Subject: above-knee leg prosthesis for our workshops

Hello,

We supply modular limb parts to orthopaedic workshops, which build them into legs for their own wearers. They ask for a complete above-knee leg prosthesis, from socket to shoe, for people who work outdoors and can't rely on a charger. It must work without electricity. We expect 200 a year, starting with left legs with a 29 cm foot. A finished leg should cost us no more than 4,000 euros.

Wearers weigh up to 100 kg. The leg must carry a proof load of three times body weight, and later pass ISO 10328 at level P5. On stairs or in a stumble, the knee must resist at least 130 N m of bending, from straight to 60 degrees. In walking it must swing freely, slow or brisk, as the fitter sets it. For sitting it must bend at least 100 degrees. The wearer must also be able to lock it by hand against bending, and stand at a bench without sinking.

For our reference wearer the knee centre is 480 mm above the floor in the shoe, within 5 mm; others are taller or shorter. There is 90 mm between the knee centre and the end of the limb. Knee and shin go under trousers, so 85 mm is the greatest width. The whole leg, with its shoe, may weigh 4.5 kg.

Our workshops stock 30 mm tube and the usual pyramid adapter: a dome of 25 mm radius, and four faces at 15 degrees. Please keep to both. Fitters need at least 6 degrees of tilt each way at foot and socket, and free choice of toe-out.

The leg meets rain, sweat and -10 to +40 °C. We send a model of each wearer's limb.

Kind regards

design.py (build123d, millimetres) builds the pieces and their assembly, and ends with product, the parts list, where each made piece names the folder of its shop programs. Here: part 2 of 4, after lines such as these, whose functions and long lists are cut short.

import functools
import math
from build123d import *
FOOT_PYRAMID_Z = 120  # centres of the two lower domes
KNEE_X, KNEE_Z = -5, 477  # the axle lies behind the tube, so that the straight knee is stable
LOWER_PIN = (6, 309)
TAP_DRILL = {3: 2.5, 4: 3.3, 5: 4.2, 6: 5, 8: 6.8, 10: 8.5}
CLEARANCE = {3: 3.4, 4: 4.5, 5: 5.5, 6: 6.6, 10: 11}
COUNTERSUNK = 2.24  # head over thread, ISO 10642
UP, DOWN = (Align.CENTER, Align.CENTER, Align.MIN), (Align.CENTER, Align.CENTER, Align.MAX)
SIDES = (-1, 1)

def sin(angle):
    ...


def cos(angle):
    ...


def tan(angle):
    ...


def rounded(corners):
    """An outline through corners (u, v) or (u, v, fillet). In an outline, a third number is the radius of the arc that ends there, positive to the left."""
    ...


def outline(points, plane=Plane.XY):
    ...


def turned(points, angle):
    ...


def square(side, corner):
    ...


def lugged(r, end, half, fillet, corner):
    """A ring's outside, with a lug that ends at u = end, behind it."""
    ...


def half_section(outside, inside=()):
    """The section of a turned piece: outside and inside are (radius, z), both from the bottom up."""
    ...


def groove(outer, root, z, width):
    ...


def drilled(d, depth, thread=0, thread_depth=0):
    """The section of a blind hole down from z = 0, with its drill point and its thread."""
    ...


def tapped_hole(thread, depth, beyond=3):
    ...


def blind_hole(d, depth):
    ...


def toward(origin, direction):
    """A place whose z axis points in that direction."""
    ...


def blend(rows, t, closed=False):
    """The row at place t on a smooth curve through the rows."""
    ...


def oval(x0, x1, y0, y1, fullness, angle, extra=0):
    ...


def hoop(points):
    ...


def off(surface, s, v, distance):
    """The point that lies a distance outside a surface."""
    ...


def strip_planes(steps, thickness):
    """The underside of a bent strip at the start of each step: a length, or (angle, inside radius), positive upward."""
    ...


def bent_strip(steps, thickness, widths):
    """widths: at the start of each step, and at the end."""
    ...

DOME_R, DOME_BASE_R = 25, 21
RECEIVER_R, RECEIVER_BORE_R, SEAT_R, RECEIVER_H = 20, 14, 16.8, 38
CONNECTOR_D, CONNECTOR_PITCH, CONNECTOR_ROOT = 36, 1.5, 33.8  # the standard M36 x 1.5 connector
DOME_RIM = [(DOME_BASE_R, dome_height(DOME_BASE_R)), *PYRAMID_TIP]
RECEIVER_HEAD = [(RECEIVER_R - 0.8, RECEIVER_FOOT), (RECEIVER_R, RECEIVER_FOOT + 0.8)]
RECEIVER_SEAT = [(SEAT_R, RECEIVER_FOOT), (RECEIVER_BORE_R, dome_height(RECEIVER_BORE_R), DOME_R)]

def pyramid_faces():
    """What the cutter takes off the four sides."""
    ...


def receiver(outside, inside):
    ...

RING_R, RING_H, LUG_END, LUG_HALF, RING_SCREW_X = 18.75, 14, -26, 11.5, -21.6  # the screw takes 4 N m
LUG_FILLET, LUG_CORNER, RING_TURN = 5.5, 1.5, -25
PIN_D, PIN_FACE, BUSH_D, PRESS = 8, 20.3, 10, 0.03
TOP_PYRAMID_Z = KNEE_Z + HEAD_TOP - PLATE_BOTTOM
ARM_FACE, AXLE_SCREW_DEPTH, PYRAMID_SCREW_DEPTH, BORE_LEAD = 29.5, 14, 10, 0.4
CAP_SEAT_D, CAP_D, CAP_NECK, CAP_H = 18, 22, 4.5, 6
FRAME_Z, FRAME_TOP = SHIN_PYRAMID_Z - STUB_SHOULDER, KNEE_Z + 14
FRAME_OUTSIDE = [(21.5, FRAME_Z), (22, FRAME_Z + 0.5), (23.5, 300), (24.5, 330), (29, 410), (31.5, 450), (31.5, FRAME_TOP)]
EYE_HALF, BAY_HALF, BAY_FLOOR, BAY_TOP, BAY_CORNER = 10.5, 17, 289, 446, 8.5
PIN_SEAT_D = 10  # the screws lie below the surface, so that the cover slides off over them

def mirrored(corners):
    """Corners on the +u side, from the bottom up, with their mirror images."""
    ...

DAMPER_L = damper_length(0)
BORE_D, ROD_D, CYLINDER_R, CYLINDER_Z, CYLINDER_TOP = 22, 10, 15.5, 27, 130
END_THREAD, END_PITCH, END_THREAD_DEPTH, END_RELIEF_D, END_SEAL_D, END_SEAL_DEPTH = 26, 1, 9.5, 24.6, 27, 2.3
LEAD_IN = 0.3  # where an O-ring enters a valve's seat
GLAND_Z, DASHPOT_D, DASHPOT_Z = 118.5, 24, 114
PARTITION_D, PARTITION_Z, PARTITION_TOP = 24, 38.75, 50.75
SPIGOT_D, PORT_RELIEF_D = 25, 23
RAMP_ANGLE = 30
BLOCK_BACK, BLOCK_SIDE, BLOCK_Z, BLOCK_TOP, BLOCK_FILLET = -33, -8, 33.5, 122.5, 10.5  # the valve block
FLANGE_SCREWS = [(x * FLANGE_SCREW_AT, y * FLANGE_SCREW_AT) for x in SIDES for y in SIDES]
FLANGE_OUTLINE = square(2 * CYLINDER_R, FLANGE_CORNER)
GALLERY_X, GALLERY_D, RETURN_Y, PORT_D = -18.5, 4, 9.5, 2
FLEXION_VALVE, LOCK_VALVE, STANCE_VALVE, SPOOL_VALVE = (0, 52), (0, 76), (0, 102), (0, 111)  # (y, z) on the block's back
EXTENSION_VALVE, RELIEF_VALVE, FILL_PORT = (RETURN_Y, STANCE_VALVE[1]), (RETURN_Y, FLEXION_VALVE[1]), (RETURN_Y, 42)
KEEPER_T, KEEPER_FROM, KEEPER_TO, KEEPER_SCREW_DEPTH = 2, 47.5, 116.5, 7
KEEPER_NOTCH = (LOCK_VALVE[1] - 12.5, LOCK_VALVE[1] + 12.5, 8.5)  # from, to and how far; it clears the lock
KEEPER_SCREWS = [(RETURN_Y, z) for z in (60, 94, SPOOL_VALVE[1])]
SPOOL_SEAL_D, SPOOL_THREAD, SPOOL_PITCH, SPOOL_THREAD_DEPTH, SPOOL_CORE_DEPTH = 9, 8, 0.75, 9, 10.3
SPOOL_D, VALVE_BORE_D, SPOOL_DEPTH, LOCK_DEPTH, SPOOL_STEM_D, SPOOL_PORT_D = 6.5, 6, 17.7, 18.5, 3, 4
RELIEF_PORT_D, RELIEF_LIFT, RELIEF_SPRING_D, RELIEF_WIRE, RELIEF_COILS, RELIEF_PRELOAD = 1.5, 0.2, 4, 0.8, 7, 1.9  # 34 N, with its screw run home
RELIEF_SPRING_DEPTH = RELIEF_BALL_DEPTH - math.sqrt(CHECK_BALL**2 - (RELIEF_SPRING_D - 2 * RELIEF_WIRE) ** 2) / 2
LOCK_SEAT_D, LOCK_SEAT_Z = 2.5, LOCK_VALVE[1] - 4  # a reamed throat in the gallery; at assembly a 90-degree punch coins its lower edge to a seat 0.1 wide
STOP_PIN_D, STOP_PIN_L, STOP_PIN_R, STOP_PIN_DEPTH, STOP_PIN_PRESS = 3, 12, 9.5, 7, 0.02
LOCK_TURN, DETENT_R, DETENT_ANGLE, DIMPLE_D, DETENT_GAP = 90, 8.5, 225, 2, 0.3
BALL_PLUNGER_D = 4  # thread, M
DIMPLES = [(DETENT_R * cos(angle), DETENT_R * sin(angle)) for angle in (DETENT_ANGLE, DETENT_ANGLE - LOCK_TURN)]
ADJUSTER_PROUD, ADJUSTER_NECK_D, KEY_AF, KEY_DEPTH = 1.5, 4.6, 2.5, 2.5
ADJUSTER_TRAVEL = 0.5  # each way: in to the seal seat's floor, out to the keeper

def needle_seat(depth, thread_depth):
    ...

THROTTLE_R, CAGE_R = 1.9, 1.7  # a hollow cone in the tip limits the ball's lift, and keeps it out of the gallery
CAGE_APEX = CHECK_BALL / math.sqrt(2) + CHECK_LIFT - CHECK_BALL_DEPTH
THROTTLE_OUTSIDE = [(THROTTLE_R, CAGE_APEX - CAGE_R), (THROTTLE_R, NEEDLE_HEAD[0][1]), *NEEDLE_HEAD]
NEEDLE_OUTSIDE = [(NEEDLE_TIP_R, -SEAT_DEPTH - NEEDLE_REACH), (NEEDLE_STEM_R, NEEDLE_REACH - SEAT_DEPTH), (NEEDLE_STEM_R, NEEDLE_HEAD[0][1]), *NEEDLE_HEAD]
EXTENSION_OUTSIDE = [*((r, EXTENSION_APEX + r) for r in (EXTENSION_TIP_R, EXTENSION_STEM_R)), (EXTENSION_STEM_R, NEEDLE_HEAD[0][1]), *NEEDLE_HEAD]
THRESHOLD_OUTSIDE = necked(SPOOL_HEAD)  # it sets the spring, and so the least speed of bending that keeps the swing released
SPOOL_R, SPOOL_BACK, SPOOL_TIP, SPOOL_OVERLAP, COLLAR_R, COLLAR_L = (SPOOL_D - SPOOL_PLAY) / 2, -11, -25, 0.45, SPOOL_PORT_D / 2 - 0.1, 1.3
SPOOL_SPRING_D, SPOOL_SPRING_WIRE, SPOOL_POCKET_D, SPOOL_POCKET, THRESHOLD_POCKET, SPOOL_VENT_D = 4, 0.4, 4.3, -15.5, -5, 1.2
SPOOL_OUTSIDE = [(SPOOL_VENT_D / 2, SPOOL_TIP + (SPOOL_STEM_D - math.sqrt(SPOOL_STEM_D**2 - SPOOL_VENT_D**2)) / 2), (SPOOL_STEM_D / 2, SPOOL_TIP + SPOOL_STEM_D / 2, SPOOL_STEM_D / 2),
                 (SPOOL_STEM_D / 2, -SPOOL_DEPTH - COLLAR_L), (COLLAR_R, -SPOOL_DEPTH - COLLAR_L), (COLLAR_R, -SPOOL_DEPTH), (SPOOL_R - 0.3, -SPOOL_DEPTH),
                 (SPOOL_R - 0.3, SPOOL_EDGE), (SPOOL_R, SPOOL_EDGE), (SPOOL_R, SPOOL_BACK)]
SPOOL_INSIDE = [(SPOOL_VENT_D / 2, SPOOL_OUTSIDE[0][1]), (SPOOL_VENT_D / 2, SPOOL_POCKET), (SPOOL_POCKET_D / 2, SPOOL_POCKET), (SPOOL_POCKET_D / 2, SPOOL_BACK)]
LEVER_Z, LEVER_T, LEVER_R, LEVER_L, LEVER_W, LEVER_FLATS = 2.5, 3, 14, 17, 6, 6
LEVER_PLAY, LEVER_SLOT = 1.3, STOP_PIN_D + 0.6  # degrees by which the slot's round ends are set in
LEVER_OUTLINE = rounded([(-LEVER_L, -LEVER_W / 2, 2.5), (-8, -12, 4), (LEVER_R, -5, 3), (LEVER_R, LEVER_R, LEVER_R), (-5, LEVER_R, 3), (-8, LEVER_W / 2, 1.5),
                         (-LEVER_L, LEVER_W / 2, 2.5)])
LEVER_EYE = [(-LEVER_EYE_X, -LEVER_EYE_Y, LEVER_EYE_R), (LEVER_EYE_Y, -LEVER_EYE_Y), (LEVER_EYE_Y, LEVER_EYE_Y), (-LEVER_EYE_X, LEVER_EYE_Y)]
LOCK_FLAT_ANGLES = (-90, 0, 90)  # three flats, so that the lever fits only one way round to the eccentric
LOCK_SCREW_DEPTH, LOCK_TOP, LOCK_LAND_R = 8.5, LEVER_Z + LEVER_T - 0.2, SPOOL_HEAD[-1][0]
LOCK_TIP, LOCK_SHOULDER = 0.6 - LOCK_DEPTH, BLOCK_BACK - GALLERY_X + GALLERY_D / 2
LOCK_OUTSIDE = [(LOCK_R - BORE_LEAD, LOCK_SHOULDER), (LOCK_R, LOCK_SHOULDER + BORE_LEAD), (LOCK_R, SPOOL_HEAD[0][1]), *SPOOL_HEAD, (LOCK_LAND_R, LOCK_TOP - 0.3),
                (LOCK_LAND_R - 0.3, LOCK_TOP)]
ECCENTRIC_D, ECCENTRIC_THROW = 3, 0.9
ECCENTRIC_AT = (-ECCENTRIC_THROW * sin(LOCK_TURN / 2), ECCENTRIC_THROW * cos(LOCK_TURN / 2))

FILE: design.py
# The poppet, from the circle on which its 90-degree cone seats. Its tail runs in the gallery, and has two flats that let the oil by
POPPET_R, POPPET_STEM_R, POPPET_DOME_R, POPPET_TIP, POPPET_GUIDE_R = 1.5, 0.6, 2, 2.8, GALLERY_D / 2 - 0.03
POPPET_FLATS, POPPET_FLATS_Z, POPPET_NECK_Z, POPPET_SPRING_Z, POPPET_TAIL, POPPET_SPIGOT_R = 1.4, -1.1, -2.1, -7.1, -8, 1.4
POPPET_OUTSIDE = [(POPPET_SPIGOT_R - LEAD_IN, POPPET_TAIL), (POPPET_SPIGOT_R, POPPET_TAIL + LEAD_IN), (POPPET_SPIGOT_R, POPPET_SPRING_Z), (POPPET_GUIDE_R, POPPET_SPRING_Z),
                  (POPPET_GUIDE_R, POPPET_NECK_Z - (POPPET_GUIDE_R - POPPET_R) / tan(RAMP_ANGLE)), (POPPET_R, POPPET_NECK_Z), *((r, LOCK_SEAT_D / 2 - r) for r in (POPPET_R, POPPET_STEM_R)),
                  (POPPET_STEM_R, POPPET_TIP - POPPET_DOME_R + math.sqrt(POPPET_DOME_R**2 - POPPET_STEM_R**2)), (0, POPPET_TIP, POPPET_DOME_R)]
POPPET_Z = LOCK_VALVE[1] + ECCENTRIC_AT[0] - math.sqrt((ECCENTRIC_D / 2 + POPPET_DOME_R) ** 2 - ECCENTRIC_AT[1] ** 2) + POPPET_DOME_R - POPPET_TIP  # held open
POPPET_LIFT = LOCK_SEAT_Z - POPPET_Z
LOCK_SPRING_D, LOCK_SPRING_WIRE, LOCK_SPRING_COILS, LOCK_SPRING_FREE, LOCK_SPRING_Z = 3.5, 0.3, 3, 5.2, 61
# The spring stands on a slotted pin, through which the oil runs. A stepped punch that lands on the plug's step sets its depth; the gallery is then flushed.
SPRING_PIN_L, SPRING_PIN_WALL, SPRING_PIN_CHAMFER, SPRING_PIN_SLOT = 6, 0.5, 0.75, 0.48
KEEPER_HOLES = [(z, y, ADJUSTER_NECK_D + 0.3) for y, z in (FLEXION_VALVE, STANCE_VALVE, EXTENSION_VALVE, SPOOL_VALVE, RELIEF_VALVE)]
KEEPER_OUTLINE = rounded([(KEEPER_FROM, BLOCK_SIDE + 1, 2), (KEEPER_NOTCH[0], BLOCK_SIDE + 1, 2), (KEEPER_NOTCH[0], KEEPER_NOTCH[2], 6), (*KEEPER_NOTCH[1:], 6),
                          (KEEPER_NOTCH[1], BLOCK_SIDE + 1, 2), (KEEPER_TO, BLOCK_SIDE + 1, 2), (KEEPER_TO, CYLINDER_R - 1, 2), (KEEPER_FROM, CYLINDER_R - 1, 2)])


def adjuster(outside):
    with BuildPart() as screw:
        revolve(half_section(outside), Axis.Z)
        with BuildSketch(Plane.XY.offset(ADJUSTER_PROUD)):
            RegularPolygon(KEY_AF / 2, 6, major_radius=False)
        extrude(amount=-KEY_DEPTH, mode=Mode.SUBTRACT)
        revolve(Pos(0, 0, ADJUSTER_PROUD) * drilled(KEY_AF + 0.05, KEY_DEPTH + 0.5), Axis.Z, mode=Mode.SUBTRACT)
    return screw.part


def make_throttle_screw():
    with BuildPart() as screw:
        add(adjuster(THROTTLE_OUTSIDE))
        with Locations((0, 0, CAGE_APEX)):
            Cone(CAGE_R, 0, CAGE_R, align=DOWN, mode=Mode.SUBTRACT)
    return screw.part


def make_stance_needle():
    return adjuster(NEEDLE_OUTSIDE)


def make_extension_needle():
    return adjuster(EXTENSION_OUTSIDE)


def make_threshold_screw():
    with BuildPart() as screw:
        add(adjuster(THRESHOLD_OUTSIDE))
        with Locations((0, 0, THRESHOLD_POCKET)):
            Cylinder(SPOOL_POCKET_D / 2, SPOOL_DEPTH, align=DOWN, mode=Mode.SUBTRACT)
    return screw.part


def make_stance_spool():
    with BuildPart() as spool:
        revolve(half_section(SPOOL_OUTSIDE, SPOOL_INSIDE), Axis.Z)
    return spool.part


def make_lock_valve():
    with BuildPart() as valve:
        revolve(half_section(LOCK_OUTSIDE), Axis.Z)
        with Locations((*ECCENTRIC_AT, LOCK_TIP)):
            Cylinder(ECCENTRIC_D / 2, LOCK_SHOULDER - LOCK_TIP, align=UP)
        with Locations([Rot(0, 0, angle) * Pos(LEVER_FLATS, 0, LEVER_Z) for angle in LOCK_FLAT_ANGLES]):
            Box(LEVER_FLATS, SPOOL_SEAL_D, LEVER_T, align=UP, mode=Mode.SUBTRACT)
        with Locations((0, 0, LOCK_TOP)):
            add(tapped_hole(4, LOCK_SCREW_DEPTH, 1.2), mode=Mode.SUBTRACT)
    return valve.part


def make_lock_poppet():
    with BuildPart() as poppet:
        revolve(half_section(POPPET_OUTSIDE), Axis.Z)
        with Locations([(0, side * (POPPET_FLATS + GALLERY_D) / 2, POPPET_FLATS_Z) for side in SIDES]):
            Box(2 * GALLERY_D, GALLERY_D, -POPPET_TAIL, align=DOWN, mode=Mode.SUBTRACT)
    return poppet.part


def lever_slot():
    """The quarter circle that runs on the stop pin."""
    def at(angle, r, along=0):
        return (r * cos(angle) - along * sin(angle), r * sin(angle) + along * cos(angle))

    start, end, half = LEVER_PLAY, LOCK_TURN - LEVER_PLAY, LEVER_SLOT / 2
    outer, inner = STOP_PIN_R + half, STOP_PIN_R - half
    return [(*at(start, outer), half), (*at(end, outer), outer), (*at(end, STOP_PIN_R, half), half), (*at(end, inner), half), (*at(start, inner), -inner),
            (*at(start, STOP_PIN_R, -half), half)]


def make_lock_lever():
    with BuildPart() as lever:
        extrude(outline(LEVER_OUTLINE), LEVER_T, dir=(0, 0, 1))
        for opening in (LEVER_EYE, lever_slot()):
            extrude(outline(opening), LEVER_T, dir=(0, 0, 1), mode=Mode.SUBTRACT)
        with Locations(DIMPLES[0]):
            Hole(BALL_PLUNGER_D / 2)
    return lever.part


def make_keeper():
    """It lies on the block's back, so that no adjuster can be screwed out past its seal."""
    with BuildPart() as keeper:
        extrude(outline(KEEPER_OUTLINE), KEEPER_T, dir=(0, 0, 1))
        for x, y, d in KEEPER_HOLES:
            with Locations((x, y)):
                Hole(d / 2)
        with Locations([(z, y, KEEPER_T) for y, z in KEEPER_SCREWS]):
            CounterSinkHole(CLEARANCE[3] / 2, 3 * COUNTERSUNK / 2, counter_sink_angle=90)
    return keeper.part


RELEASE_Z, RELEASE_TOP, RELEASE_BORE_R, RELEASE_RIM_R, RELEASE_WAIST_R, RELEASE_LAND, CONE_ANGLE = 107, 116.2, 6.5, 9.8, 7.7, 1, 30
DASHPOT_R, ORIFICE_D, ORIFICE_R, RELEASE_PLAY = DASHPOT_D / 2 - 0.02, 0.6, 9.5, 0.03
SPOOL_NOSE_R = -BLOCK_BACK + SPOOL_TIP + SPOOL_STEM_D / 2  # the centre of the spool's round nose


def release_cone(r):
    return r, SPOOL_VALVE[1] + (SPOOL_NOSE_R - SPOOL_STEM_D / 2 / cos(CONE_ANGLE) - r) / tan(CONE_ANGLE) - RELEASE_PLAY


RELEASE_OUTSIDE = [(RELEASE_RIM_R, RELEASE_Z), release_cone(RELEASE_RIM_R), release_cone(RELEASE_WAIST_R), (RELEASE_WAIST_R, DASHPOT_Z), (DASHPOT_R - 0.3, DASHPOT_Z),
                   (DASHPOT_R, RELEASE_TOP - RELEASE_LAND), (DASHPOT_R, RELEASE_TOP)]
RELEASE_INSIDE = [(RELEASE_BORE_R + 0.3, RELEASE_Z), (RELEASE_BORE_R, RELEASE_Z + 0.3), (RELEASE_BORE_R, RELEASE_TOP)]
PISTON_Z, PISTON_TOP, PISTON_R, PISTON_GROOVE_R, SEAL_GROOVE, BACK_UP_T = 91.8, 111, BORE_D / 2 - 0.025, 9.35, 2.5, 1.3
PISTON_L, PISTON_SEAL_Z, LAND_TOP, CUSHION_R, CUSHION_TOP = PISTON_TOP - PISTON_Z, 4.25, 8.4, BORE_D / 2 - 0.1, 14
LIFTER_R, LIFTER_TOP, CROWN_R = 7.5, RELEASE_Z - RELEASE_PLAY - PISTON_Z, RELEASE_BORE_R - 0.08  # the crown shuts the dashpot for the first 11 degrees
PISTON_OUTSIDE = [(PISTON_R - 0.5, 0), (PISTON_R, 0.5), *groove(PISTON_R, PISTON_GROOVE_R, PISTON_SEAL_Z + BACK_UP_T / 2, SEAL_GROOVE + BACK_UP_T), (PISTON_R, LAND_TOP - 0.5),
                  (CUSHION_R, LAND_TOP), (CUSHION_R, CUSHION_TOP), (LIFTER_R, CUSHION_TOP), (LIFTER_R, LIFTER_TOP), (CROWN_R, LIFTER_TOP), (CROWN_R, PISTON_L - 0.8),
                  (CROWN_R - 0.4, PISTON_L)]
PISTON_SPANNER_R, PISTON_SPANNER_D = 7, 2.5
ROD_PILOT, ROD_THREAD, ROD_PITCH, ROD_ROOT_R, ROD_THREAD_L, ROD_EYE_R, ROD_EYE_HALF = 2.5, 6, 1, 2.3, 10, 8.5, 6  # the piston bears on the rod's shoulder, and takes 4 N m
ROD_TAP_DEPTH = ROD_PILOT + ROD_THREAD_L + 2
ROD_SHOULDER = PISTON_TOP - ROD_PILOT - DAMPER_L  # from the eye
ROD_R = ROD_D / 2 - 0.01
ROD_NECK = -math.sqrt(ROD_EYE_R**2 - ROD_R**2)
ROD_OUTSIDE = [(ROD_ROOT_R, ROD_SHOULDER - ROD_THREAD_L), (ROD_THREAD / 2, ROD_SHOULDER - ROD_THREAD_L + 0.7), (ROD_THREAD / 2, ROD_SHOULDER - 2.5), (ROD_ROOT_R, ROD_SHOULDER - 2.5),
               (ROD_ROOT_R, ROD_SHOULDER), (ROD_R - 0.4, ROD_SHOULDER), (ROD_R, ROD_SHOULDER + 1.2), (ROD_R, ROD_NECK), (ROD_EYE_R, 0, ROD_EYE_R),
               (ROD_R, -ROD_NECK, ROD_EYE_R)]
GLAND_R, GLAND_TOP, GUIDE_R, ROD_SEAL_R, ROD_SEAL_Z = 15, 133, ROD_D / 2 + 0.02, 6.2, (122, 126.3)
WIPER_D, WIPER_L, SPANNER_HOLE_D, SPANNER_HOLE_R, SPANNER_HOLE_DEPTH = 14, 3, 3, 10, 2.5
END_RELIEF = 2.5
GLAND_OUTSIDE = [(END_RELIEF_D / 2, GLAND_Z + 0.5), (END_RELIEF_D / 2, CYLINDER_TOP - END_THREAD_DEPTH + 0.3), (END_THREAD / 2, CYLINDER_TOP - END_THREAD_DEPTH + 1),
                 (END_THREAD / 2, CYLINDER_TOP - END_RELIEF), (END_RELIEF_D / 2, CYLINDER_TOP - END_RELIEF), (END_RELIEF_D / 2, CYLINDER_TOP), (GLAND_R, CYLINDER_TOP),
                 (GLAND_R, GLAND_TOP - 1), (GLAND_R - 1, GLAND_TOP)]
GLAND_INSIDE = [(GUIDE_R, GLAND_Z + 0.5), *(p for z in ROD_SEAL_Z for p in groove(GUIDE_R, ROD_SEAL_R, z, 2)), (GUIDE_R, GLAND_TOP - WIPER_L), (WIPER_D / 2, GLAND_TOP - WIPER_L),
                (WIPER_D / 2, GLAND_TOP)]
PARTITION_R, PARTITION_FOOT_R, PARTITION_NECK_R, PARTITION_NECK = PARTITION_D / 2 - 0.025, SPIGOT_D / 2 - 0.05, 10.5, (40.5, 44.5)
PARTITION_SEAL_Z, PARTITION_FEED_R, PARTITION_FEED_D, FEED_DEPTH = 48.4, 10, 2.5, 4.5
PARTITION_OUTSIDE = [(PARTITION_FOOT_R, PARTITION_Z), (PARTITION_FOOT_R, PARTITION_NECK[0]), *((PARTITION_NECK_R, z) for z in PARTITION_NECK), (PARTITION_R, PARTITION_NECK[1]),
                     *groove(PARTITION_R, 10.8, PARTITION_SEAL_Z, 2), (PARTITION_R, PARTITION_TOP)]
RETURN_BALL, RETURN_SEAT_D, RETURN_DEPTH, RETAINER_L, RETURN_SPRING_D, RETURN_SPRING_WIRE = 4, 3, 10, 4, 3.8, 0.3
RETURN_LIFT, RETURN_COILS, RETURN_PRELOAD = 1, 3, 0.5  # a light spring: the ball lifts at under half a bar
RETURN_BALL_Z = PARTITION_TOP - RETURN_DEPTH - (TAP_DRILL[6] - RETURN_SEAT_D) / 2 / tan(59) + math.sqrt(RETURN_BALL**2 - RETURN_SEAT_D**2) / 2
RETURN_SPRING_Z = RETURN_BALL_Z + math.sqrt(RETURN_BALL**2 - (RETURN_SPRING_D - 2 * RETURN_SPRING_WIRE) ** 2) / 2
RESERVOIR_R, RESERVOIR_END, EYE_SHOULDER, RESERVOIR_FLOOR, SPRING_FLOOR, SPRING_POCKET_D = 13, -9, 11, 13, 9, 17
FLANGE_Z, FLANGE_TOP, RESERVOIR_LEAD, RESERVOIR_RAMP = 23, CYLINDER_Z - 0.05, 0.45, 15  # the spigot's end clamps the partition
RESERVOIR_BODY = [(RESERVOIR_R - 2, RESERVOIR_END), (RESERVOIR_R, RESERVOIR_END + 2), (RESERVOIR_R, FLANGE_Z)]
RESERVOIR_SPIGOT = [(END_RELIEF_D / 2, FLANGE_TOP), (END_RELIEF_D / 2, FLANGE_TOP + END_RELIEF), (SPIGOT_D / 2 - 0.025, FLANGE_TOP + END_RELIEF),
                    (SPIGOT_D / 2 - 0.025, PARTITION_Z - 0.5), (SPIGOT_D / 2 - 0.15, PARTITION_Z)]
RESERVOIR_INSIDE = [(0, SPRING_FLOOR), (SPRING_POCKET_D / 2, SPRING_FLOOR), (SPRING_POCKET_D / 2, RESERVOIR_FLOOR), (BORE_D / 2, RESERVOIR_FLOOR),
                    (BORE_D / 2, PARTITION_Z - RESERVOIR_LEAD / tan(RESERVOIR_RAMP)), (BORE_D / 2 + RESERVOIR_LEAD, PARTITION_Z)]
CHARGE_Z, CHARGE_FACE, CHARGE_SEAT_D, CHARGE_DEPTH = 9.5, 12.1, 9.5, 5
CHARGE_PORT = toward((-CHARGE_FACE, 0, CHARGE_Z), (-1, 0, 0))
FLOAT_L, OIL_RESERVE, FLOAT_R, FLOAT_POCKET_D, FLOAT_POCKET_DEPTH = 8, 4, BORE_D / 2 - 0.08, 16.5, 5.5  # its travel leaves room for hot oil
FLOAT_TOP = PARTITION_Z - OIL_RESERVE
FLOAT_Z, FLOAT_SEAL_Z = FLOAT_TOP - FLOAT_L, FLOAT_TOP - 3.2
FLOAT_OUTSIDE = [(FLOAT_R - 0.5, FLOAT_Z), (FLOAT_R, FLOAT_Z + 1), *groove(FLOAT_R, PISTON_GROOVE_R, FLOAT_SEAL_Z, SEAL_GROOVE), (FLOAT_R, FLOAT_TOP)]
ASSIST_SEAT = FLOAT_Z + FLOAT_POCKET_DEPTH
ASSIST_D, ASSIST_WIRE, ASSIST_COILS, ASSIST_FREE = 16, 1.6, 3.5, 27.5  # 27 to 80 N; with the nitrogen, it straightens the knee


def make_release_ring():
    with BuildPart() as ring:
        revolve(half_section(RELEASE_OUTSIDE, RELEASE_INSIDE), Axis.Z)
        with Locations((ORIFICE_R, 0, RELEASE_TOP)):
            Cylinder(ORIFICE_D / 2, RELEASE_TOP - DASHPOT_Z, align=DOWN, mode=Mode.SUBTRACT)
    return ring.part


def make_piston():
    with BuildPart() as piston:
        revolve(half_section(PISTON_OUTSIDE), Axis.Z)
        with Locations((0, 0, PISTON_L)):
            for d, depth in ((ROD_D, ROD_PILOT), (ROD_THREAD, ROD_TAP_DEPTH), (TAP_DRILL[ROD_THREAD], ROD_TAP_DEPTH + 2)):
                Cylinder(d / 2, depth, align=DOWN, mode=Mode.SUBTRACT)
        with Locations([toward((0, side * PISTON_SPANNER_R, 0), (0, 0, -1)) for side in SIDES]):
            add(blind_hole(PISTON_SPANNER_D, SPANNER_HOLE_DEPTH), mode=Mode.SUBTRACT)
    return piston.part


def make_piston_rod():
    with BuildPart() as rod:
        revolve(half_section(ROD_OUTSIDE), Axis.Z)
        with Locations(Plane.XZ):
            Hole(BUSH_D / 2)
        with Locations([toward((0, side * ROD_EYE_HALF, 0), (0, side, 0)) for side in SIDES]):
            Cylinder(ROD_EYE_R, ROD_EYE_R, align=UP, mode=Mode.SUBTRACT)
    return rod.part


def make_gland():
    with BuildPart() as gland:
        revolve(half_section(GLAND_OUTSIDE, GLAND_INSIDE), Axis.Z)
        for side in SIDES:
            place = Pos(0, side * SPANNER_HOLE_R, GLAND_TOP)
            revolve(place * drilled(SPANNER_HOLE_D, SPANNER_HOLE_DEPTH), Axis(place.position, (0, 0, 1)), mode=Mode.SUBTRACT)
    return gland.part


def make_partition():
    with BuildPart() as partition:
        revolve(half_section(PARTITION_OUTSIDE), Axis.Z)
        revolve(Pos(0, 0, PARTITION_TOP) * drilled(TAP_DRILL[6], RETURN_DEPTH, 6, RETAINER_L + 1.5), Axis.Z, mode=Mode.SUBTRACT)
        with Locations((0, 0, PARTITION_TOP)):
            Hole(RETURN_SEAT_D / 2)
        with Locations([Pos(0, side * PARTITION_FEED_R, PARTITION_Z) * Rot(180, 0, 0) for side in SIDES]):
            add(blind_hole(PARTITION_FEED_D, FEED_DEPTH), mode=Mode.SUBTRACT)
    return partition.part


def make_reservoir():
    with BuildPart() as reservoir:
        revolve(half_section(RESERVOIR_BODY), Axis.Z)
        extrude(outline(FLANGE_OUTLINE, Plane.XY.offset(FLANGE_Z)), FLANGE_TOP - FLANGE_Z, dir=(0, 0, 1))
        revolve(half_section(RESERVOIR_SPIGOT), Axis.Z)
        revolve(half_section(RESERVOIR_INSIDE[1:]), Axis.Z, mode=Mode.SUBTRACT)
        with Locations(FLANGE_SCREWS):
            Hole(CLEARANCE[4] / 2)
        with Locations([(0, side * (EYE_HALF + RESERVOIR_R / 2), EYE_SHOULDER) for side in SIDES]):
            Box(2 * RESERVOIR_R, RESERVOIR_R, 2 * RESERVOIR_R, align=DOWN, mode=Mode.SUBTRACT)
        with Locations(Plane.XZ):
            Hole(BUSH_D / 2)
        with Locations(CHARGE_PORT):
            Cylinder(CHARGE_SEAT_D / 2, RESERVOIR_R, align=UP, mode=Mode.SUBTRACT)
            add(needle_seat(CHARGE_DEPTH + 1, CHARGE_DEPTH), mode=Mode.SUBTRACT)
    return reservoir.part


def make_floating_piston():
    with BuildPart() as piston:
        revolve(half_section(FLOAT_OUTSIDE), Axis.Z)
        Cylinder(FLOAT_POCKET_D / 2, ASSIST_SEAT, align=UP, mode=Mode.SUBTRACT)
    return piston.part


def sleeve(outer, inner, length):
    with BuildPart() as ring:
        Cylinder(outer / 2, length, align=UP)
        Hole(inner / 2)
    return ring.part


def make_assist_spring():
    return sleeve(ASSIST_D, ASSIST_D - 2 * ASSIST_WIRE, ASSIST_SEAT - SPRING_FLOOR)


def make_spool_spring():
    return sleeve(SPOOL_SPRING_D, SPOOL_SPRING_D - 2 * SPOOL_SPRING_WIRE, THRESHOLD_POCKET - SPOOL_POCKET)


def make_relief_spring():
    return sleeve(RELIEF_SPRING_D, RELIEF_SPRING_D - 2 * RELIEF_WIRE, RELIEF_SPRING_DEPTH + THRESHOLD_POCKET - ADJUSTER_TRAVEL)


def make_lock_spring():
    return sleeve(LOCK_SPRING_D, LOCK_SPRING_D - 2 * LOCK_SPRING_WIRE, POPPET_Z + POPPET_SPRING_Z - LOCK_SPRING_Z)


def make_check_spring():
    return sleeve(RETURN_SPRING_D, RETURN_SPRING_D - 2 * RETURN_SPRING_WIRE, PARTITION_TOP - RETAINER_L - RETURN_SPRING_Z)


# ---------------------------------------------------------------- knee covers, at their heights in the leg
COVER_STEP = 25
# From the frame's foot up: back, front, half width, fullness.
COVER = [(-25, 25, 25, 2), (-27, 26.5, 26.5, 2.1), (-30, 27, 27.5, 2.3), (-33, 27.5, 28.5, 2.4), (-40, 28, 30, 2.5), (-46, 29, 32, 2.6), (-48, 31, 33.5, 2.7),
         (-48, 40, 35, 2.5), (-48, 46, 35, 2.4), (-48, 46, 35, 2.4)]
COVER_WALL, RECESS, GLUE_GAP, CAP_PROUD, TRIM_PROUD = 2.2, 1.1, 0.1, 1, 0.4
LIP_H, LIP_PLAY = 3, 0.4  # the lip that steadies the cover on the frame's foot
# Edges seen from the side (x, z), and the window from the front (y, z).
BACK_EDGE = [(-14, 503), (-22, 494), (-25, 472), (-26, 445), (-30, 412), (-27, 375), (-22, 347), (-22, 335), (-32, 328)]
EDGE_LUGS = [(-24.5, 463, 4, 5), (-26, 444, 5, 9)]  # round lugs on the back edge: x, z and half axes
CAP_EDGE = [(24, 503), (21, 492), (15, 482), (11, 473), (10.5, 464), (14, 453), (20, 444), (28, 437), (42, 432)]

TRIM_INNER_EDGE = [(13.5, 481), (10, 473), (9.5, 464), (13, 452.5), (19.5, 443), (27.5, 436), (42, 431)]
TRIM_OUTER_EDGE = [(11.5, 482), (6.5, 472), (5, 461), (8, 448), (12.5, 437), (14, 425), (11, 412), (3, 402), (-1.5, 391), (0.5, 380), (8, 376), (17, 378), (26, 384), (42, 388)]
CRESCENT_LOWER = [(-14, 313), (-7, 306), (4, 303), (15, 304), (23, 306)]
CRESCENT_UPPER = [(23, 309), (18, 319), (10, 328)]
CRESCENT_NOTCH = [(8.5, 322), (5, 317.5), (-1, 316.5), (-7, 320), (-12, 322)]
BOSS_AT, BOSS_D, KEY_HOLE_D = (0, 326), 15, 5
WINDOW, WINDOW_RIM = rounded(mirrored([(9.5, 334, 9), (16, 410, 3)])), 2.5  # the trim runs on round it
BEAD_Z, BEAD_PROUD, VENT_Z, VENT_D = 497, 1, 492, 2  # the bead round the top, and the hole in the cap
BACK_PAD, BACK_PAD_PROUD = rounded([(-50, 324), (-16, 324, 3), (-16, 346, 3), (-50, 346)]), 2  # the step at the foot of the open back


def cover_skin(offset, past=0):
    hoops = []
    for k in range(2 * len(COVER) - 1):
        back, front, half, fullness = blend(COVER, k / 2)
        z = FRAME_Z + k * COVER_STEP / 2 + past * ((k == 2 * len(COVER) - 2) - (k == 0))
        hoops.append(hoop([(*oval(back - offset, front + offset, -half - offset, half + offset, fullness, angle), z) for angle in range(180, 540, 15)]))
    return Solid.make_loft(hoops)


def side_patch(*edges):
    """A face seen from the side, bounded by curves that straight lines join."""
    with BuildSketch(Plane.XZ) as patch:
        with BuildLine():
            for edge, following in zip(edges, edges[1:] + edges[:1]):
                if len(edge) > 1:
                    Spline(edge)
                Line(edge[-1], following[0])
        make_face()
    return patch.sketch


def cap_patch():
    return side_patch(CAP_EDGE, [(60, CAP_EDGE[-1][1])], [(60, CAP_EDGE[0][1])])


def trim_patch():
    return side_patch(TRIM_OUTER_EDGE, TRIM_INNER_EDGE[::-1])


def crescent_patch():
    return side_patch(CRESCENT_LOWER, CRESCENT_UPPER, CRESCENT_NOTCH)


def bead_patch():
    return outline([(x, BEAD_Z + z) for x, z in ((-60, 0), (60, 0), (60, 10), (-60, 10))], Plane.XZ)


def raised(patch, proud):
    """The cover's solid, standing proud, inside a patch."""
    with BuildPart() as relief:
        extrude(patch, 50, both=True)
        add(cover_skin(proud), mode=Mode.INTERSECT)
    return relief.part


def inlay(patch, proud):
    """The layer that fills the cover's recess inside a patch."""
    with BuildPart() as layer:
        add(raised(patch, proud))
        add(cover_skin(GLUE_GAP - RECESS, past=1), mode=Mode.SUBTRACT)
    return layer.part


def window(margin=0):
    with BuildPart() as opening:
        section = outline(WINDOW, Plane.YZ)
        extrude(offset(section, margin, mode=Mode.PRIVATE) if margin else section, 50, dir=(1, 0, 0))
    return opening.part


def vent():
    with Locations(toward((0, 0, VENT_Z), (1, 0, 0))):
        Cylinder(VENT_D / 2, 60, align=UP, mode=Mode.SUBTRACT)


def make_shin_cover():
    with BuildPart() as recesses:
        for patch in (cap_patch(), trim_patch(), crescent_patch()):
            extrude(offset(patch, 0.2, mode=Mode.PRIVATE), 50, both=True)
        add(window(WINDOW_RIM + 0.2))
        add(cover_skin(-RECESS, past=1), mode=Mode.SUBTRACT)
    with BuildPart() as hollow:
        add(cover_skin(-COVER_WALL, past=1))
        split(bisect_by=Plane.XY.offset(FRAME_Z + LIP_H))
    with BuildSketch(Plane.XZ) as bosses:
        with Locations(BOSS_AT):
            Circle(BOSS_D / 2)
    with BuildSketch(Plane.XZ) as lugs:
        for x, z, *axes in EDGE_LUGS:
            with Locations((x, z)):
                Ellipse(*axes)
    with BuildPart() as cover:
        add(cover_skin(0))
        for patch, proud in ((bosses.sketch, CAP_PROUD), (bead_patch(), BEAD_PROUD), (outline(BACK_PAD, Plane.XZ), BACK_PAD_PROUD)):
            add(raised(patch, proud))
        add(hollow.part, mode=Mode.SUBTRACT)
        with Locations((0, 0, FRAME_Z)):
            Cylinder(FRAME_OUTSIDE[1][0] + LIP_PLAY, 4 * LIP_H, mode=Mode.SUBTRACT)
        add(recesses.part, mode=Mode.SUBTRACT)
        extrude(side_patch(BACK_EDGE, [(-60, BACK_EDGE[-1][1])], [(-60, BACK_EDGE[0][1])]) - lugs.sketch, 50, both=True, mode=Mode.SUBTRACT)
        add(window(), mode=Mode.SUBTRACT)
        vent()
        with Locations([toward((KNEE_X, side * (ARM_FACE + CAP_NECK), KNEE_Z), (0, side, 0)) for side in SIDES]):
            Cylinder(CAP_D / 2 + 0.25, CAP_H, align=UP, mode=Mode.SUBTRACT)
            Cylinder(CAP_SEAT_D / 2 + 0.1, CAP_H, align=DOWN, mode=Mode.SUBTRACT)
        with Locations(toward((LOWER_PIN[0], 0, LOWER_PIN[1]), (0, 1, 0))):
            Hole(PIN_SEAT_D / 2)
    return cover.part


def make_knee_cap():
    with BuildPart() as cap:
        add(inlay(cap_patch(), CAP_PROUD))
        add(inlay(cap_patch() & bead_patch(), CAP_PROUD + BEAD_PROUD))
        vent()
    return cap.part


def make_shin_trim():
    with BuildPart() as trim:
        extrude(trim_patch(), 50, both=True)
        add(window(WINDOW_RIM))
        add(window(), mode=Mode.SUBTRACT)
        add(cover_skin(TRIM_PROUD), mode=Mode.INTERSECT)
        add(cover_skin(GLUE_GAP - RECESS, past=1), mode=Mode.SUBTRACT)
    return trim.part


def crescent(side):
    with BuildPart() as trim:
        add(inlay(crescent_patch(), TRIM_PROUD))
        split(bisect_by=Plane.XZ, keep=Keep.TOP if side < 0 else Keep.BOTTOM)
        with Locations(toward((LOWER_PIN[0], 0, LOWER_PIN[1]), (0, 1, 0))):
            Hole(KEY_HOLE_D / 2)
    return trim.part


def make_inner_crescent():
    return crescent(-1)


def make_outer_crescent():
    return crescent(1)


# ---------------------------------------------------------------- socket
# The anchor is slit through collar and plate, and the distal plate with it, so that its screw, at 4.5 N m, clamps the receiver at any rotation with the socket on
COLLAR_OUTER_R, COLLAR_H, COLLAR_SLIT, COLLAR_FILLET, ANCHOR_T, ANCHOR_BEVEL, ANCHOR_LAND = 23.5, 11, 3, 2, 5.5, 30, 1.5
ANCHOR_LUG_END, ANCHOR_SCREW_Y, ANCHOR_SCREW_Z, ANCHOR_H = -32, -27.5, (COLLAR_H - COLLAR_FILLET) / 2, COLLAR_H + ANCHOR_T
COLLAR_OUTLINE = turned(lugged(COLLAR_OUTER_R, ANCHOR_LUG_END, LUG_HALF, LUG_FILLET, LUG_CORNER), 90)
CONNECTOR_SHOULDER, CONNECTOR_RELIEF = 36, 2.5
CONNECTOR_TOP, ANCHOR_Z = CONNECTOR_SHOULDER + ANCHOR_H - 0.3, TOP_PYRAMID_Z + CONNECTOR_SHOULDER
SOCKET_RECEIVER_OUTSIDE = [*RECEIVER_HEAD, (RECEIVER_R, CONNECTOR_SHOULDER), (CONNECTOR_ROOT / 2, CONNECTOR_SHOULDER), (CONNECTOR_ROOT / 2, CONNECTOR_SHOULDER + CONNECTOR_RELIEF),
                           (CONNECTOR_D / 2, CONNECTOR_SHOULDER + CONNECTOR_RELIEF), (CONNECTOR_D / 2, CONNECTOR_TOP - 1.1), (CONNECTOR_ROOT / 2, CONNECTOR_TOP)]
SOCKET_RECEIVER_INSIDE = [*RECEIVER_SEAT, (RECEIVER_BORE_R, CONNECTOR_TOP)]
INNER_T, SHELL_T, NEST_GAP, SHELL_SHORT = 1.5, 6, 0.1, 3  # the brim stands out beyond the shell's edge
SOCKET_WALL = INNER_T + NEST_GAP + SHELL_T
SOCKET_Z = ANCHOR_Z + ANCHOR_H + SOCKET_WALL
# The shell's whole floor lies between the anchor and the distal plate. The plate's bosses pass through it, so that the screws clamp metal on metal
DISTAL_L, DISTAL_W, DISTAL_T, DISTAL_AT, DISTAL_CHAMFER, DISTAL_BOSS_D = 111, 84, 5, (6, -5.5), 0.5, 12
DISTAL_HOLES = [(DISTAL_AT[0] + x * 34, DISTAL_AT[1] + y * 18) for x in SIDES for y in SIDES]
DISTAL_BOSSES = [*DISTAL_HOLES, (0, 0)]
DISTAL_KEYHOLE, DISTAL_KEYHOLE_D = (9, 20), 16  # the slit passes the middle boss, and ends in a hole that leaves a hinge over the anchor's
DISTAL_LIFT = DISTAL_T - NEST_GAP
# The floor button holds the inner socket, on which the suction pulls, down on the distal plate
BUTTON_D, BUTTON_H, BUTTON_NECK_D, BUTTON_THREAD, BUTTON_THREAD_L, BUTTON_KEY, BUTTON_KEY_DEPTH, GASKET_T, GASKET_SQUEEZE = 28, 3, 12, 8, 10, 4, 3.5, 1, 0.2
BUTTON_NECK = INNER_T + GASKET_T - GASKET_SQUEEZE
BUTTON_OUTSIDE = [(3.1, -BUTTON_THREAD_L), (BUTTON_THREAD / 2, 0.9 - BUTTON_THREAD_L), (BUTTON_THREAD / 2, -2), (3.1, -2), (3.1, 0), (BUTTON_NECK_D / 2, 0),
                  (BUTTON_NECK_D / 2, BUTTON_NECK), (BUTTON_D / 2, BUTTON_NECK), (BUTTON_D / 2, BUTTON_NECK + 1), (BUTTON_KEY, BUTTON_NECK + BUTTON_H, 30)]
SOCKET_TURN, SOCKET_LEAN = 40, 9.5  # of its long axis from the front, and of the line along which it leaves the limb model
LIMB_STEP, LIMB_FULLNESS, LIMB_CORNER, SHELL_CORNER = 40, 2.2, 9, 2.4  # a dummy of the distal plate squares the model's corner for the shell
# The limb model from its floor up: from and to along its long axis, from and to across it.
LIMB = [(-53, 65, -51, 40), (-62, 80, -64, 53), (-72, 89, -69, 66), (-82, 90, -72, 71), (-92, 90, -73, 74), (-102, 87, -74, 77),
        (-111, 83, -75, 79), (-120, 78, -76, 81), (-129, 73, -77, 83), (-138, 68, -78, 85), (-147, 63, -79, 87)]
# Round the brim, from the outer wing by the back and the seat to the front: angle, flare, height, depth of the flare.
BRIM = [(0, 20, 336, 28), (20, 19, 350, 28), (40, 18, 355, 28), (60, 18, 348, 30), (80, 19, 332, 38), (100, 18, 298, 52), (115, 19, 258, 54), (130, 22, 231, 44),
        (145, 32, 225, 36), (160, 44, 226, 36), (170, 54, 226, 38), (177, 59, 223, 38), (184, 51, 217, 36), (195, 37, 209, 34), (210, 27, 199, 30), (225, 21, 201, 28),
        (240, 17, 211, 30), (255, 17, 230, 36), (270, 17, 256, 38), (290, 17, 281, 34), (310, 17, 298, 30), (330, 21, 309, 30), (345, 22, 322, 32)]
SEAT_STATION = 11  # where the wearer's seat bone bears
BRIM_STATIONS = [k / 4 for k in range(4 * len(BRIM))]
WALL_LEVELS = [0.25, 0.55, 0.9, 1.02, 1.06, 1.11, 1.18, 1.26, 1.35, 1.45, 1.55, 1.65, 1.74, 1.82, 1.89, 1.95]
FLARE_LEVELS = [0.02, 0.2, 0.37, 0.52, 0.65, 0.78, 0.9, 1]
SOCKET_FLOOR = Plane(Rot(0, SOCKET_LEAN, 0))
RIVET_AT, RIVET_D, RIVET_HEAD_D, RIVET_HEAD_H, RIVET_SINK_D = (312, 238.5), 4, 10, 3, 8  # angle and height on the wall
VALVE_AT, VALVE_D, VALVE_FLANGE_D, VALVE_CAP_D, VALVE_SPIGOT, VALVE_CORD = (75, 75), 16, 24, 29, SHELL_T - 2.5, 3.5
LOOP_W, LOOP_H, LOOP_WIRE, LOOP_CORNER = 38, 24, 3, 4  # on the wire's centre line
TAB_W, TAB_T, TAB_ABOVE, TAB_BELOW, TAB_R, TAB_PINCH, TAB_SWING = 31.5, 1, 8, 11, 1.7, 45, 12
TAB_SLOPE = ((TAB_R + TAB_T / 2) * (2 * cos(TAB_PINCH) - 1) + TAB_R - TAB_T / 2 - 0.02) / sin(TAB_PINCH)
TAB_FOLD = [TAB_ABOVE + TAB_BELOW, (180 + TAB_PINCH, TAB_R), TAB_SLOPE, (-TAB_PINCH, TAB_R),
            TAB_ABOVE + TAB_BELOW - (2 * TAB_R + TAB_T) * sin(TAB_PINCH) - TAB_SLOPE * cos(TAB_PINCH)]


def limb_wall(angle, height, extra=0):
    return SOCKET_FLOOR.from_local_coords((*oval(*blend(LIMB, height / LIMB_STEP), LIMB_FULLNESS, angle, extra), height))


def limb(s, v, lift=0, corner=SHELL_CORNER):
    """The limb model at station s of the brim; v runs to 1 round the floor's corner, to 2 up the wall, to 3 through the flare."""
    pitch = 360 / len(BRIM)
    angle, flare, top, deep = blend([(row[0] - k * pitch, *row[1:]) for k, row in enumerate(BRIM)], s, closed=True)
    if v < 1:
        return limb_wall(angle + s * pitch, lift + corner * (1 - cos(90 * v)), corner * (sin(90 * v) - 1))
    if v < 2:
        return limb_wall(angle + s * pitch, LIMB_CORNER + (top - deep - LIMB_CORNER) * (v - 1) + (lift + corner - LIMB_CORNER) * (2 - v) ** 4)
    return limb_wall(angle + s * pitch, top - deep * (3 - v), flare * (v - 2) ** 3)


def stump(s, v):
    """The same without the distal plate's room: the inner socket's inside."""
    return limb(s, v, DISTAL_LIFT, LIMB_CORNER)


def on_socket(angle, height):
    """A place on the shell's outside, with z outward and x down the wall."""
    at = off(limb_wall, angle, height, SOCKET_WALL)
    out = (at - limb_wall(angle, height)).normalized()
    return Plane(origin=at, x_dir=out.cross(out.cross(SOCKET_FLOOR.z_dir)), z_dir=out).location


@functools.cache
def trim_line(short):
    """The brim's edge, set in by short."""
    edge = [limb(k / 12, 3) for k in range(12 * len(BRIM))]
    return [tuple(p - (edge[(k + 1) % len(edge)] - edge[k - 1]).cross(Vector(0, 0, 1)).normalized() * short)[:2] for k, p in enumerate(edge)]


def trimmed_at(s, distance, short):
    """The level at which a skin at that distance from the limb model meets the trim line."""
    line, low, high = trim_line(short), 2, 3.1
    for _ in range(12):
        x, y, _ = off(limb, s, (low + high) / 2, distance)
        inside = sum((b > y) != (d > y) and x < a + (c - a) * (y - b) / (d - b) for (a, b), (c, d) in zip(line, line[1:] + line[:1])) % 2
        low, high = ((low + high) / 2, high) if inside else (low, (low + high) / 2)
    return low


def limb_hoops(model, distance, ends):
    rings = [[model(s, 0) - SOCKET_FLOOR.z_dir * distance for s in BRIM_STATIONS], *([off(model, s, v, distance) for s in BRIM_STATIONS] for v in WALL_LEVELS),
             *([off(model, s, 2 + f * (end - 2), distance) for s, end in zip(BRIM_STATIONS, ends)] for f in FLARE_LEVELS)]
    return [hoop(points) for points in rings]


def bowl(inner, outer):
    skins = [Shell.make_loft(inner), Shell.make_loft(outer), Shell.make_loft([inner[-1], outer[-1]], ruled=True)]
    return Solid(Shell([Face(inner[0]), Face(outer[0]), *(skin.face() for skin in skins)])).fix()


def socket_wall(model, inside, thickness, short, holes):
    with BuildPart() as wall:
        add(bowl(*(limb_hoops(model, d, [trimmed_at(s, d, short) for s in BRIM_STATIONS]) for d in (inside, inside + thickness))))
        for place, d in holes:
            with Locations(place):
                Cylinder(d / 2, 4 * SOCKET_WALL, mode=Mode.SUBTRACT)
    return wall.part


INNER_HOLES = [(on_socket(*VALVE_AT), VALVE_D + 0.5), (SOCKET_FLOOR.offset(DISTAL_LIFT).location, BUTTON_NECK_D + 0.5)]  # both are sealed, so that it holds the suction
SHELL_HOLES = [*((SOCKET_FLOOR.location * Pos(at), DISTAL_BOSS_D + 0.5) for at in DISTAL_BOSSES), (on_socket(*VALVE_AT), VALVE_FLANGE_D + 0.5)]
RIVET_MOUTH = on_socket(*RIVET_AT) * Pos(0, 0, -SHELL_T) * Rot(180, 0, 0)


def make_inner_socket():
    return socket_wall(stump, 0, INNER_T, 0, INNER_HOLES)


def make_socket_shell():
    with BuildPart() as shell:
        add(socket_wall(limb, INNER_T + NEST_GAP, SHELL_T, SHELL_SHORT, SHELL_HOLES))
        with Locations(RIVET_MOUTH * Pos(0, 0, 1)):
            CounterSinkHole(RIVET_D / 2 + 0.1, RIVET_SINK_D / 2 + 1, 2 * SHELL_T, 90)
    return shell.part


def distal_outline(plane=Plane.XY):
    with BuildSketch(plane) as sketch:
        with Locations(DISTAL_AT):
            SlotOverall(DISTAL_L, DISTAL_W)
    return sketch.sketch


def make_distal_plate():
    with BuildPart() as plate:
        extrude(distal_outline(), DISTAL_T)
        chamfer(plate.edges().group_by(Axis.Z)[0], DISTAL_CHAMFER)
        with Locations(DISTAL_BOSSES):
            Cylinder(DISTAL_BOSS_D / 2, SHELL_T, align=DOWN)
        with Locations(DISTAL_HOLES):
            Hole(6 / 2)
        Hole(BUTTON_THREAD / 2)
        with Locations(DISTAL_KEYHOLE):
            Hole(DISTAL_KEYHOLE_D / 2)
            Box(COLLAR_SLIT, DISTAL_W, DISTAL_T, align=(Align.CENTER, Align.MAX, Align.MIN), mode=Mode.SUBTRACT)
    return plate.part


def make_floor_button():
    with BuildPart() as button:
        revolve(half_section(BUTTON_OUTSIDE), Axis.Z)
        with BuildSketch(Plane.XY.offset(BUTTON_NECK + BUTTON_H)):
            RegularPolygon(BUTTON_KEY / 2, 6, major_radius=False)
        extrude(amount=-BUTTON_KEY_DEPTH, mode=Mode.SUBTRACT)
        with Locations((0, 0, BUTTON_NECK + BUTTON_H)):
            Cylinder(BUTTON_KEY / 2 + 0.05, BUTTON_KEY_DEPTH + 0.5, align=DOWN, mode=Mode.SUBTRACT)
    return button.part


def make_socket_receiver():
    return receiver(SOCKET_RECEIVER_OUTSIDE, SOCKET_RECEIVER_INSIDE)


def make_socket_anchor():
    with BuildPart() as anchor:
        extrude(distal_outline(Plane.XY.offset(ANCHOR_H - ANCHOR_T)), ANCHOR_T)
        rise, underside = ANCHOR_T - ANCHOR_LAND, anchor.faces().sort_by(Axis.Z)[0]
        chamfer(underside.edges(), rise / tan(ANCHOR_BEVEL), rise, reference=underside)
        extrude(outline(COLLAR_OUTLINE), COLLAR_H, dir=(0, 0, 1))
        fillet(anchor.faces().filter_by(Plane.XY).sort_by(Axis.Z)[1].inner_wires()[0].edges(), COLLAR_FILLET)
        Hole(CONNECTOR_D / 2)
        Box(COLLAR_SLIT, DISTAL_W, ANCHOR_H, align=(Align.CENTER, Align.MAX, Align.MIN), mode=Mode.SUBTRACT)
        with Locations(toward((0, ANCHOR_SCREW_Y, ANCHOR_SCREW_Z), (1, 0, 0))):
            Cylinder(CLEARANCE[5] / 2, COLLAR_OUTER_R, align=UP, mode=Mode.SUBTRACT)
            Cylinder(5 / 2, COLLAR_OUTER_R, align=DOWN, mode=Mode.SUBTRACT)
        with Locations([toward((x, y, ANCHOR_H - ANCHOR_T), (0, 0, -1)) for x, y in DISTAL_HOLES]):
            CounterSinkHole(CLEARANCE[6] / 2, 6 * COUNTERSUNK / 2, ANCHOR_T, 90)
    return anchor.part


def make_strap_tab():
    with BuildPart() as tab:
        add(bent_strip(TAB_FOLD, TAB_T, [TAB_W] * 6))
        with Locations((TAB_ABOVE, 0)):
            Hole(RIVET_D / 2 + 0.1)
    return tab.part


def make_strap_loop():
    with BuildPart() as loop:
        with BuildLine() as wire:  # its ends meet inside the tab
            FilletPolyline((0, 0.1), (0, LOOP_W / 2), (LOOP_H, LOOP_W / 2), (LOOP_H, -LOOP_W / 2), (0, -LOOP_W / 2), (0, -0.1), radius=LOOP_CORNER)
        with BuildSketch(Plane.XZ.offset(-0.1)):
            Circle(LOOP_WIRE / 2)
        sweep(path=wire.line)
    return loop.part


# ---------------------------------------------------------------- foot, bought whole from a maker of feet
FOREFOOT_T, HEEL_T, FOREFOOT_AT = 6, 6, (-24, 0, 79)  # laminate of 55 GPa: 16 mm under 824 N, and 1060 MPa under the proof load of 2.9 kN on the ball of the foot
FOREFOOT, FOREFOOT_WIDTHS = [46, (-36, 64), 44, (42, 66), 42], [54, 54, 54, 44, 44, 44]
HEEL, HEEL_W, HEEL_START = [26, (-54, 48), 49, (18, 48), 22], 50, 43  # it starts this far down the forefoot leaf's slope
ANKLE_CORNER, TOE_CORNER, HEEL_CORNER = 14, 18, 21.5
TOE_SLIT, TOE_RELIEF_D, TOE_RELIEF_AT = 3, 8, 38  # down the slope
HEEL_BOLT_AT, HEEL_BOLT_Y = 31, 13
ANKLE_SCREWS = [(x * 10, y * 10) for x in SIDES for y in SIDES]
ANKLE_PLATE_SIDE, ANKLE_PLATE_T, ANKLE_PAD_T, ANKLE_R, ANKLE_FLANGE_T, ANKLE_STEM_R, ANKLE_BORE_D = 38, 5, 1.5, 20, 10, 13, 20
ANKLE_Z = FOREFOOT_AT[2] + FOREFOOT_T + ANKLE_PAD_T
ANKLE_FOOT, ANKLE_RIM = ANKLE_Z - FOOT_PYRAMID_Z, 9  # from the centre of the dome
ANKLE_OUTSIDE = [(ANKLE_R - 0.5, ANKLE_FOOT), (ANKLE_R, ANKLE_FOOT + 0.5), (ANKLE_R, ANKLE_FOOT + ANKLE_FLANGE_T),
                 (ANKLE_STEM_R, ANKLE_FOOT + ANKLE_FLANGE_T + ANKLE_R - ANKLE_STEM_R, ANKLE_STEM_R - ANKLE_R), (ANKLE_STEM_R, ANKLE_RIM + ANKLE_STEM_R - DOME_BASE_R),
                 (DOME_BASE_R, ANKLE_RIM), *DOME_RIM]
SLOPE = Pos(FOREFOOT_AT) * strip_planes(FOREFOOT, FOREFOOT_T)[2].location
HEEL_PLACE = SLOPE * Pos(HEEL_START, 0, -HEEL_T) * Rot(0, 0, 180)
WEDGE_W, WEDGE_FROM, WEDGE_TO = 20, 22, 46  # along the heel leaf's straight; 90 Shore A
WEDGE_FOOT = [(HEEL_PLACE * strip_planes(HEEL, HEEL_T)[2].location * Pos(along, 0, HEEL_T)).position for along in (WEDGE_TO, WEDGE_FROM)]
WEDGE_TOP = FOREFOOT_AT[2] - ANKLE_PLATE_T
WEDGE_OUTLINE = rounded([*((p.X, p.Z, 1.5) for p in WEDGE_FOOT), (WEDGE_FOOT[1].X - 2, WEDGE_TOP, 1.5), (WEDGE_FOOT[0].X + 2, WEDGE_TOP, 1.5)])
ANKLE_PLATE_OUTLINE = square(ANKLE_PLATE_SIDE, 6)


def end_edges(part, plane):
    """The two upright edges of a strip's end."""
    return [e for e in part.edges().filter_by(GeomType.LINE) if all(abs(plane.to_local_coords(Vector(v)).X) < 1e-4 for v in e.vertices()) and abs(e.center().Y) > 1]


def make_forefoot_leaf():
    planes = strip_planes(FOREFOOT, FOREFOOT_T)
    with BuildPart() as leaf:
        add(bent_strip(FOREFOOT, FOREFOOT_T, FOREFOOT_WIDTHS))
        fillet(end_edges(leaf.part, planes[0]), ANKLE_CORNER)
        fillet(end_edges(leaf.part, planes[-1]), TOE_CORNER)
        with Locations([(x - FOREFOOT_AT[0], y) for x, y in ANKLE_SCREWS]):
            Hole(CLEARANCE[6] / 2)
        with Locations(planes[2]):
            with Locations([(HEEL_BOLT_AT, side * HEEL_BOLT_Y) for side in SIDES]):
                Hole(CLEARANCE[6] / 2)
            with Locations((TOE_RELIEF_AT, 0)):
                Hole(TOE_RELIEF_D / 2)
                Box(200, TOE_SLIT, 200, align=(Align.MIN, Align.CENTER, Align.CENTER), mode=Mode.SUBTRACT)
    return leaf.part


def make_heel_leaf():
    with BuildPart() as leaf:
        add(bent_strip(HEEL, HEEL_T, [HEEL_W] * 6))
        fillet(end_edges(leaf.part, strip_planes(HEEL, HEEL_T)[-1]), HEEL_CORNER)
        with Locations([(HEEL_START - HEEL_BOLT_AT, side * HEEL_BOLT_Y) for side in SIDES]):
            Hole(CLEARANCE[6] / 2)
    return leaf.part


def make_heel_wedge():
    with BuildPart() as wedge:
        extrude(outline(WEDGE_OUTLINE), WEDGE_W, dir=(0, 0, 1))
    return wedge.part


def make_ankle_plate():
    with BuildPart() as plate:
        extrude(outline(ANKLE_PLATE_OUTLINE), ANKLE_PLATE_T, dir=(0, 0, 1))
        with Locations([(x, y, ANKLE_PLATE_T) for x, y in ANKLE_SCREWS]):
            CounterSinkHole(CLEARANCE[6] / 2, 6 * COUNTERSUNK / 2, counter_sink_angle=90)
    return plate.part


def make_ankle_pad():
    with BuildPart() as pad:
        Cylinder(ANKLE_R, ANKLE_PAD_T, align=UP)
        with Locations(ANKLE_SCREWS):
            Hole(CLEARANCE[6] / 2)
    return pad.part


def make_ankle_block():
    with BuildPart() as block:
        revolve(half_section(ANKLE_OUTSIDE), Axis.Z)
        add(pyramid_faces(), mode=Mode.SUBTRACT)
        with Locations(toward((0, 0, ANKLE_FOOT), (0, 0, -1))):
            add(blind_hole(ANKLE_BORE_D, ANKLE_RIM - ANKLE_FOOT), mode=Mode.SUBTRACT)
            with Locations(ANKLE_SCREWS):
                Cylinder(6 / 2, ANKLE_FLANGE_T - 1, align=DOWN, mode=Mode.SUBTRACT)
    return block.part


# ---------------------------------------------------------------- foot shell, sock and trainer
ALONG = (0.04, 0.15, 0.31, 0.5, 0.69, 0.85, 0.96)  # where the widths are taken, from heel to toe
# Height, back, front, widths on the inner side, widths on the outer side.
SOLE = [(-1, -84, 214, (24, 42, 36, 25, 44, 41, 24), (23, 40, 41, 46, 53, 43, 24)),
        (8, -90, 222, (28, 46, 41, 29, 48, 46, 28), (27, 44, 44, 49, 56, 46, 27)),
        (22, -90, 226, (28, 46, 41, 32, 48, 46, 29), (27, 44, 44, 50, 56, 46, 27)),
        (40, -80, 226, (26, 41, 38, 34, 46, 43, 27), (25, 39, 42, 49, 55, 45, 26))]
FEATHER = (-78, 222, (25, 39, 36, 31, 43, 41, 25), (24, 37, 40, 47, 53, 43, 24))
LAST = [(14, *FEATHER), (25, *FEATHER), (36, *FEATHER),
        (46, -77, 216, (24, 38, 37, 33, 41, 38, 23), (23, 36, 39, 45, 49, 39, 22)),
        (55, -75, 198, (23, 37, 38, 34, 38, 34, 21), (22, 35, 39, 42, 44, 35, 21)),
        (64, -73, 166, (21, 35, 39, 35, 35, 30, 18), (20, 33, 38, 40, 39, 32, 19)),
        (76, -69, 129, (19, 32, 38, 36, 33, 27, 16), (18, 31, 38, 38, 35, 29, 17)),
        (90, -64, 94, (17, 29, 36, 36, 33, 27, 15), (17, 28, 36, 37, 34, 28, 16)),
        (105, -58, 63, (15, 27, 34, 36, 33, 26, 15), (15, 27, 34, 37, 34, 27, 15)),
        (120, -54, 46, (14, 25, 32, 35, 32, 25, 14), (14, 25, 32, 35, 32, 25, 14)),
        (135, -54, 44, (14, 25, 32, 35, 32, 25, 14), (14, 25, 32, 35, 32, 25, 14))]
SOCK_CUFF = [(116, -50, 45, (13, 24, 31, 33, 30, 24, 13), (13, 24, 31, 33, 30, 24, 13)),
             (125, -36, 34, (12, 21, 28, 30, 28, 21, 12), (12, 21, 28, 30, 28, 21, 12)),
             (134, -26, 26, (10, 19, 24, 26, 24, 19, 10), (10, 19, 24, 26, 24, 19, 10)),
             (145, -25, 25, (10, 18, 23, 25, 23, 18, 10), (10, 18, 23, 25, 23, 18, 10))]
FOOTBED = [(-95, 37), (-40, 37), (0, 35), (35, 32), (72, 27), (105, 24), (135, 23), (170, 25), (200, 30), (232, 37)]  # (x, z)
HEEL_BEVEL, TOE_SPRING = [(-95, 12), (-75, 3), (-50, 0)], [(120, 0), (160, 4), (195, 13), (232, 29)]
TOPLINE = [66, 69, 84, 93, 84, 84, 100, 119, 121]  # the upper's edge, from the throat to the heel
UPPER_T, COLLAR_PAD, SOCK_IN, SOCK_T, SOCK_TOP, FOOT_SHELL_T, FOOT_SHELL_TOP = 3, 2, 3.3, 0.9, 130, 2.8, 107
FOOT_SHELL_IN = SOCK_IN + SOCK_T + 0.1
HEEL_TIP = (HEEL_PLACE * strip_planes(HEEL, HEEL_T)[-1].location).position
HEEL_CATCH, TOE_RIB = 5, 10  # how far from the leaves' tips the shell's ledge and rib reach over them
TONGUE_TOP, TONGUE_HALF = 117, 2.9  # its height, and its half width in stations
EYESTAY_HALF, EYESTAY_W, EYESTAY_T = 3.2, 16, 0.8  # the band round the lacing; its half length in stations
SOCK_GAP = (-39, 8, 10, 16)  # at the back the sock leaves the shell bare: x, y and half axes
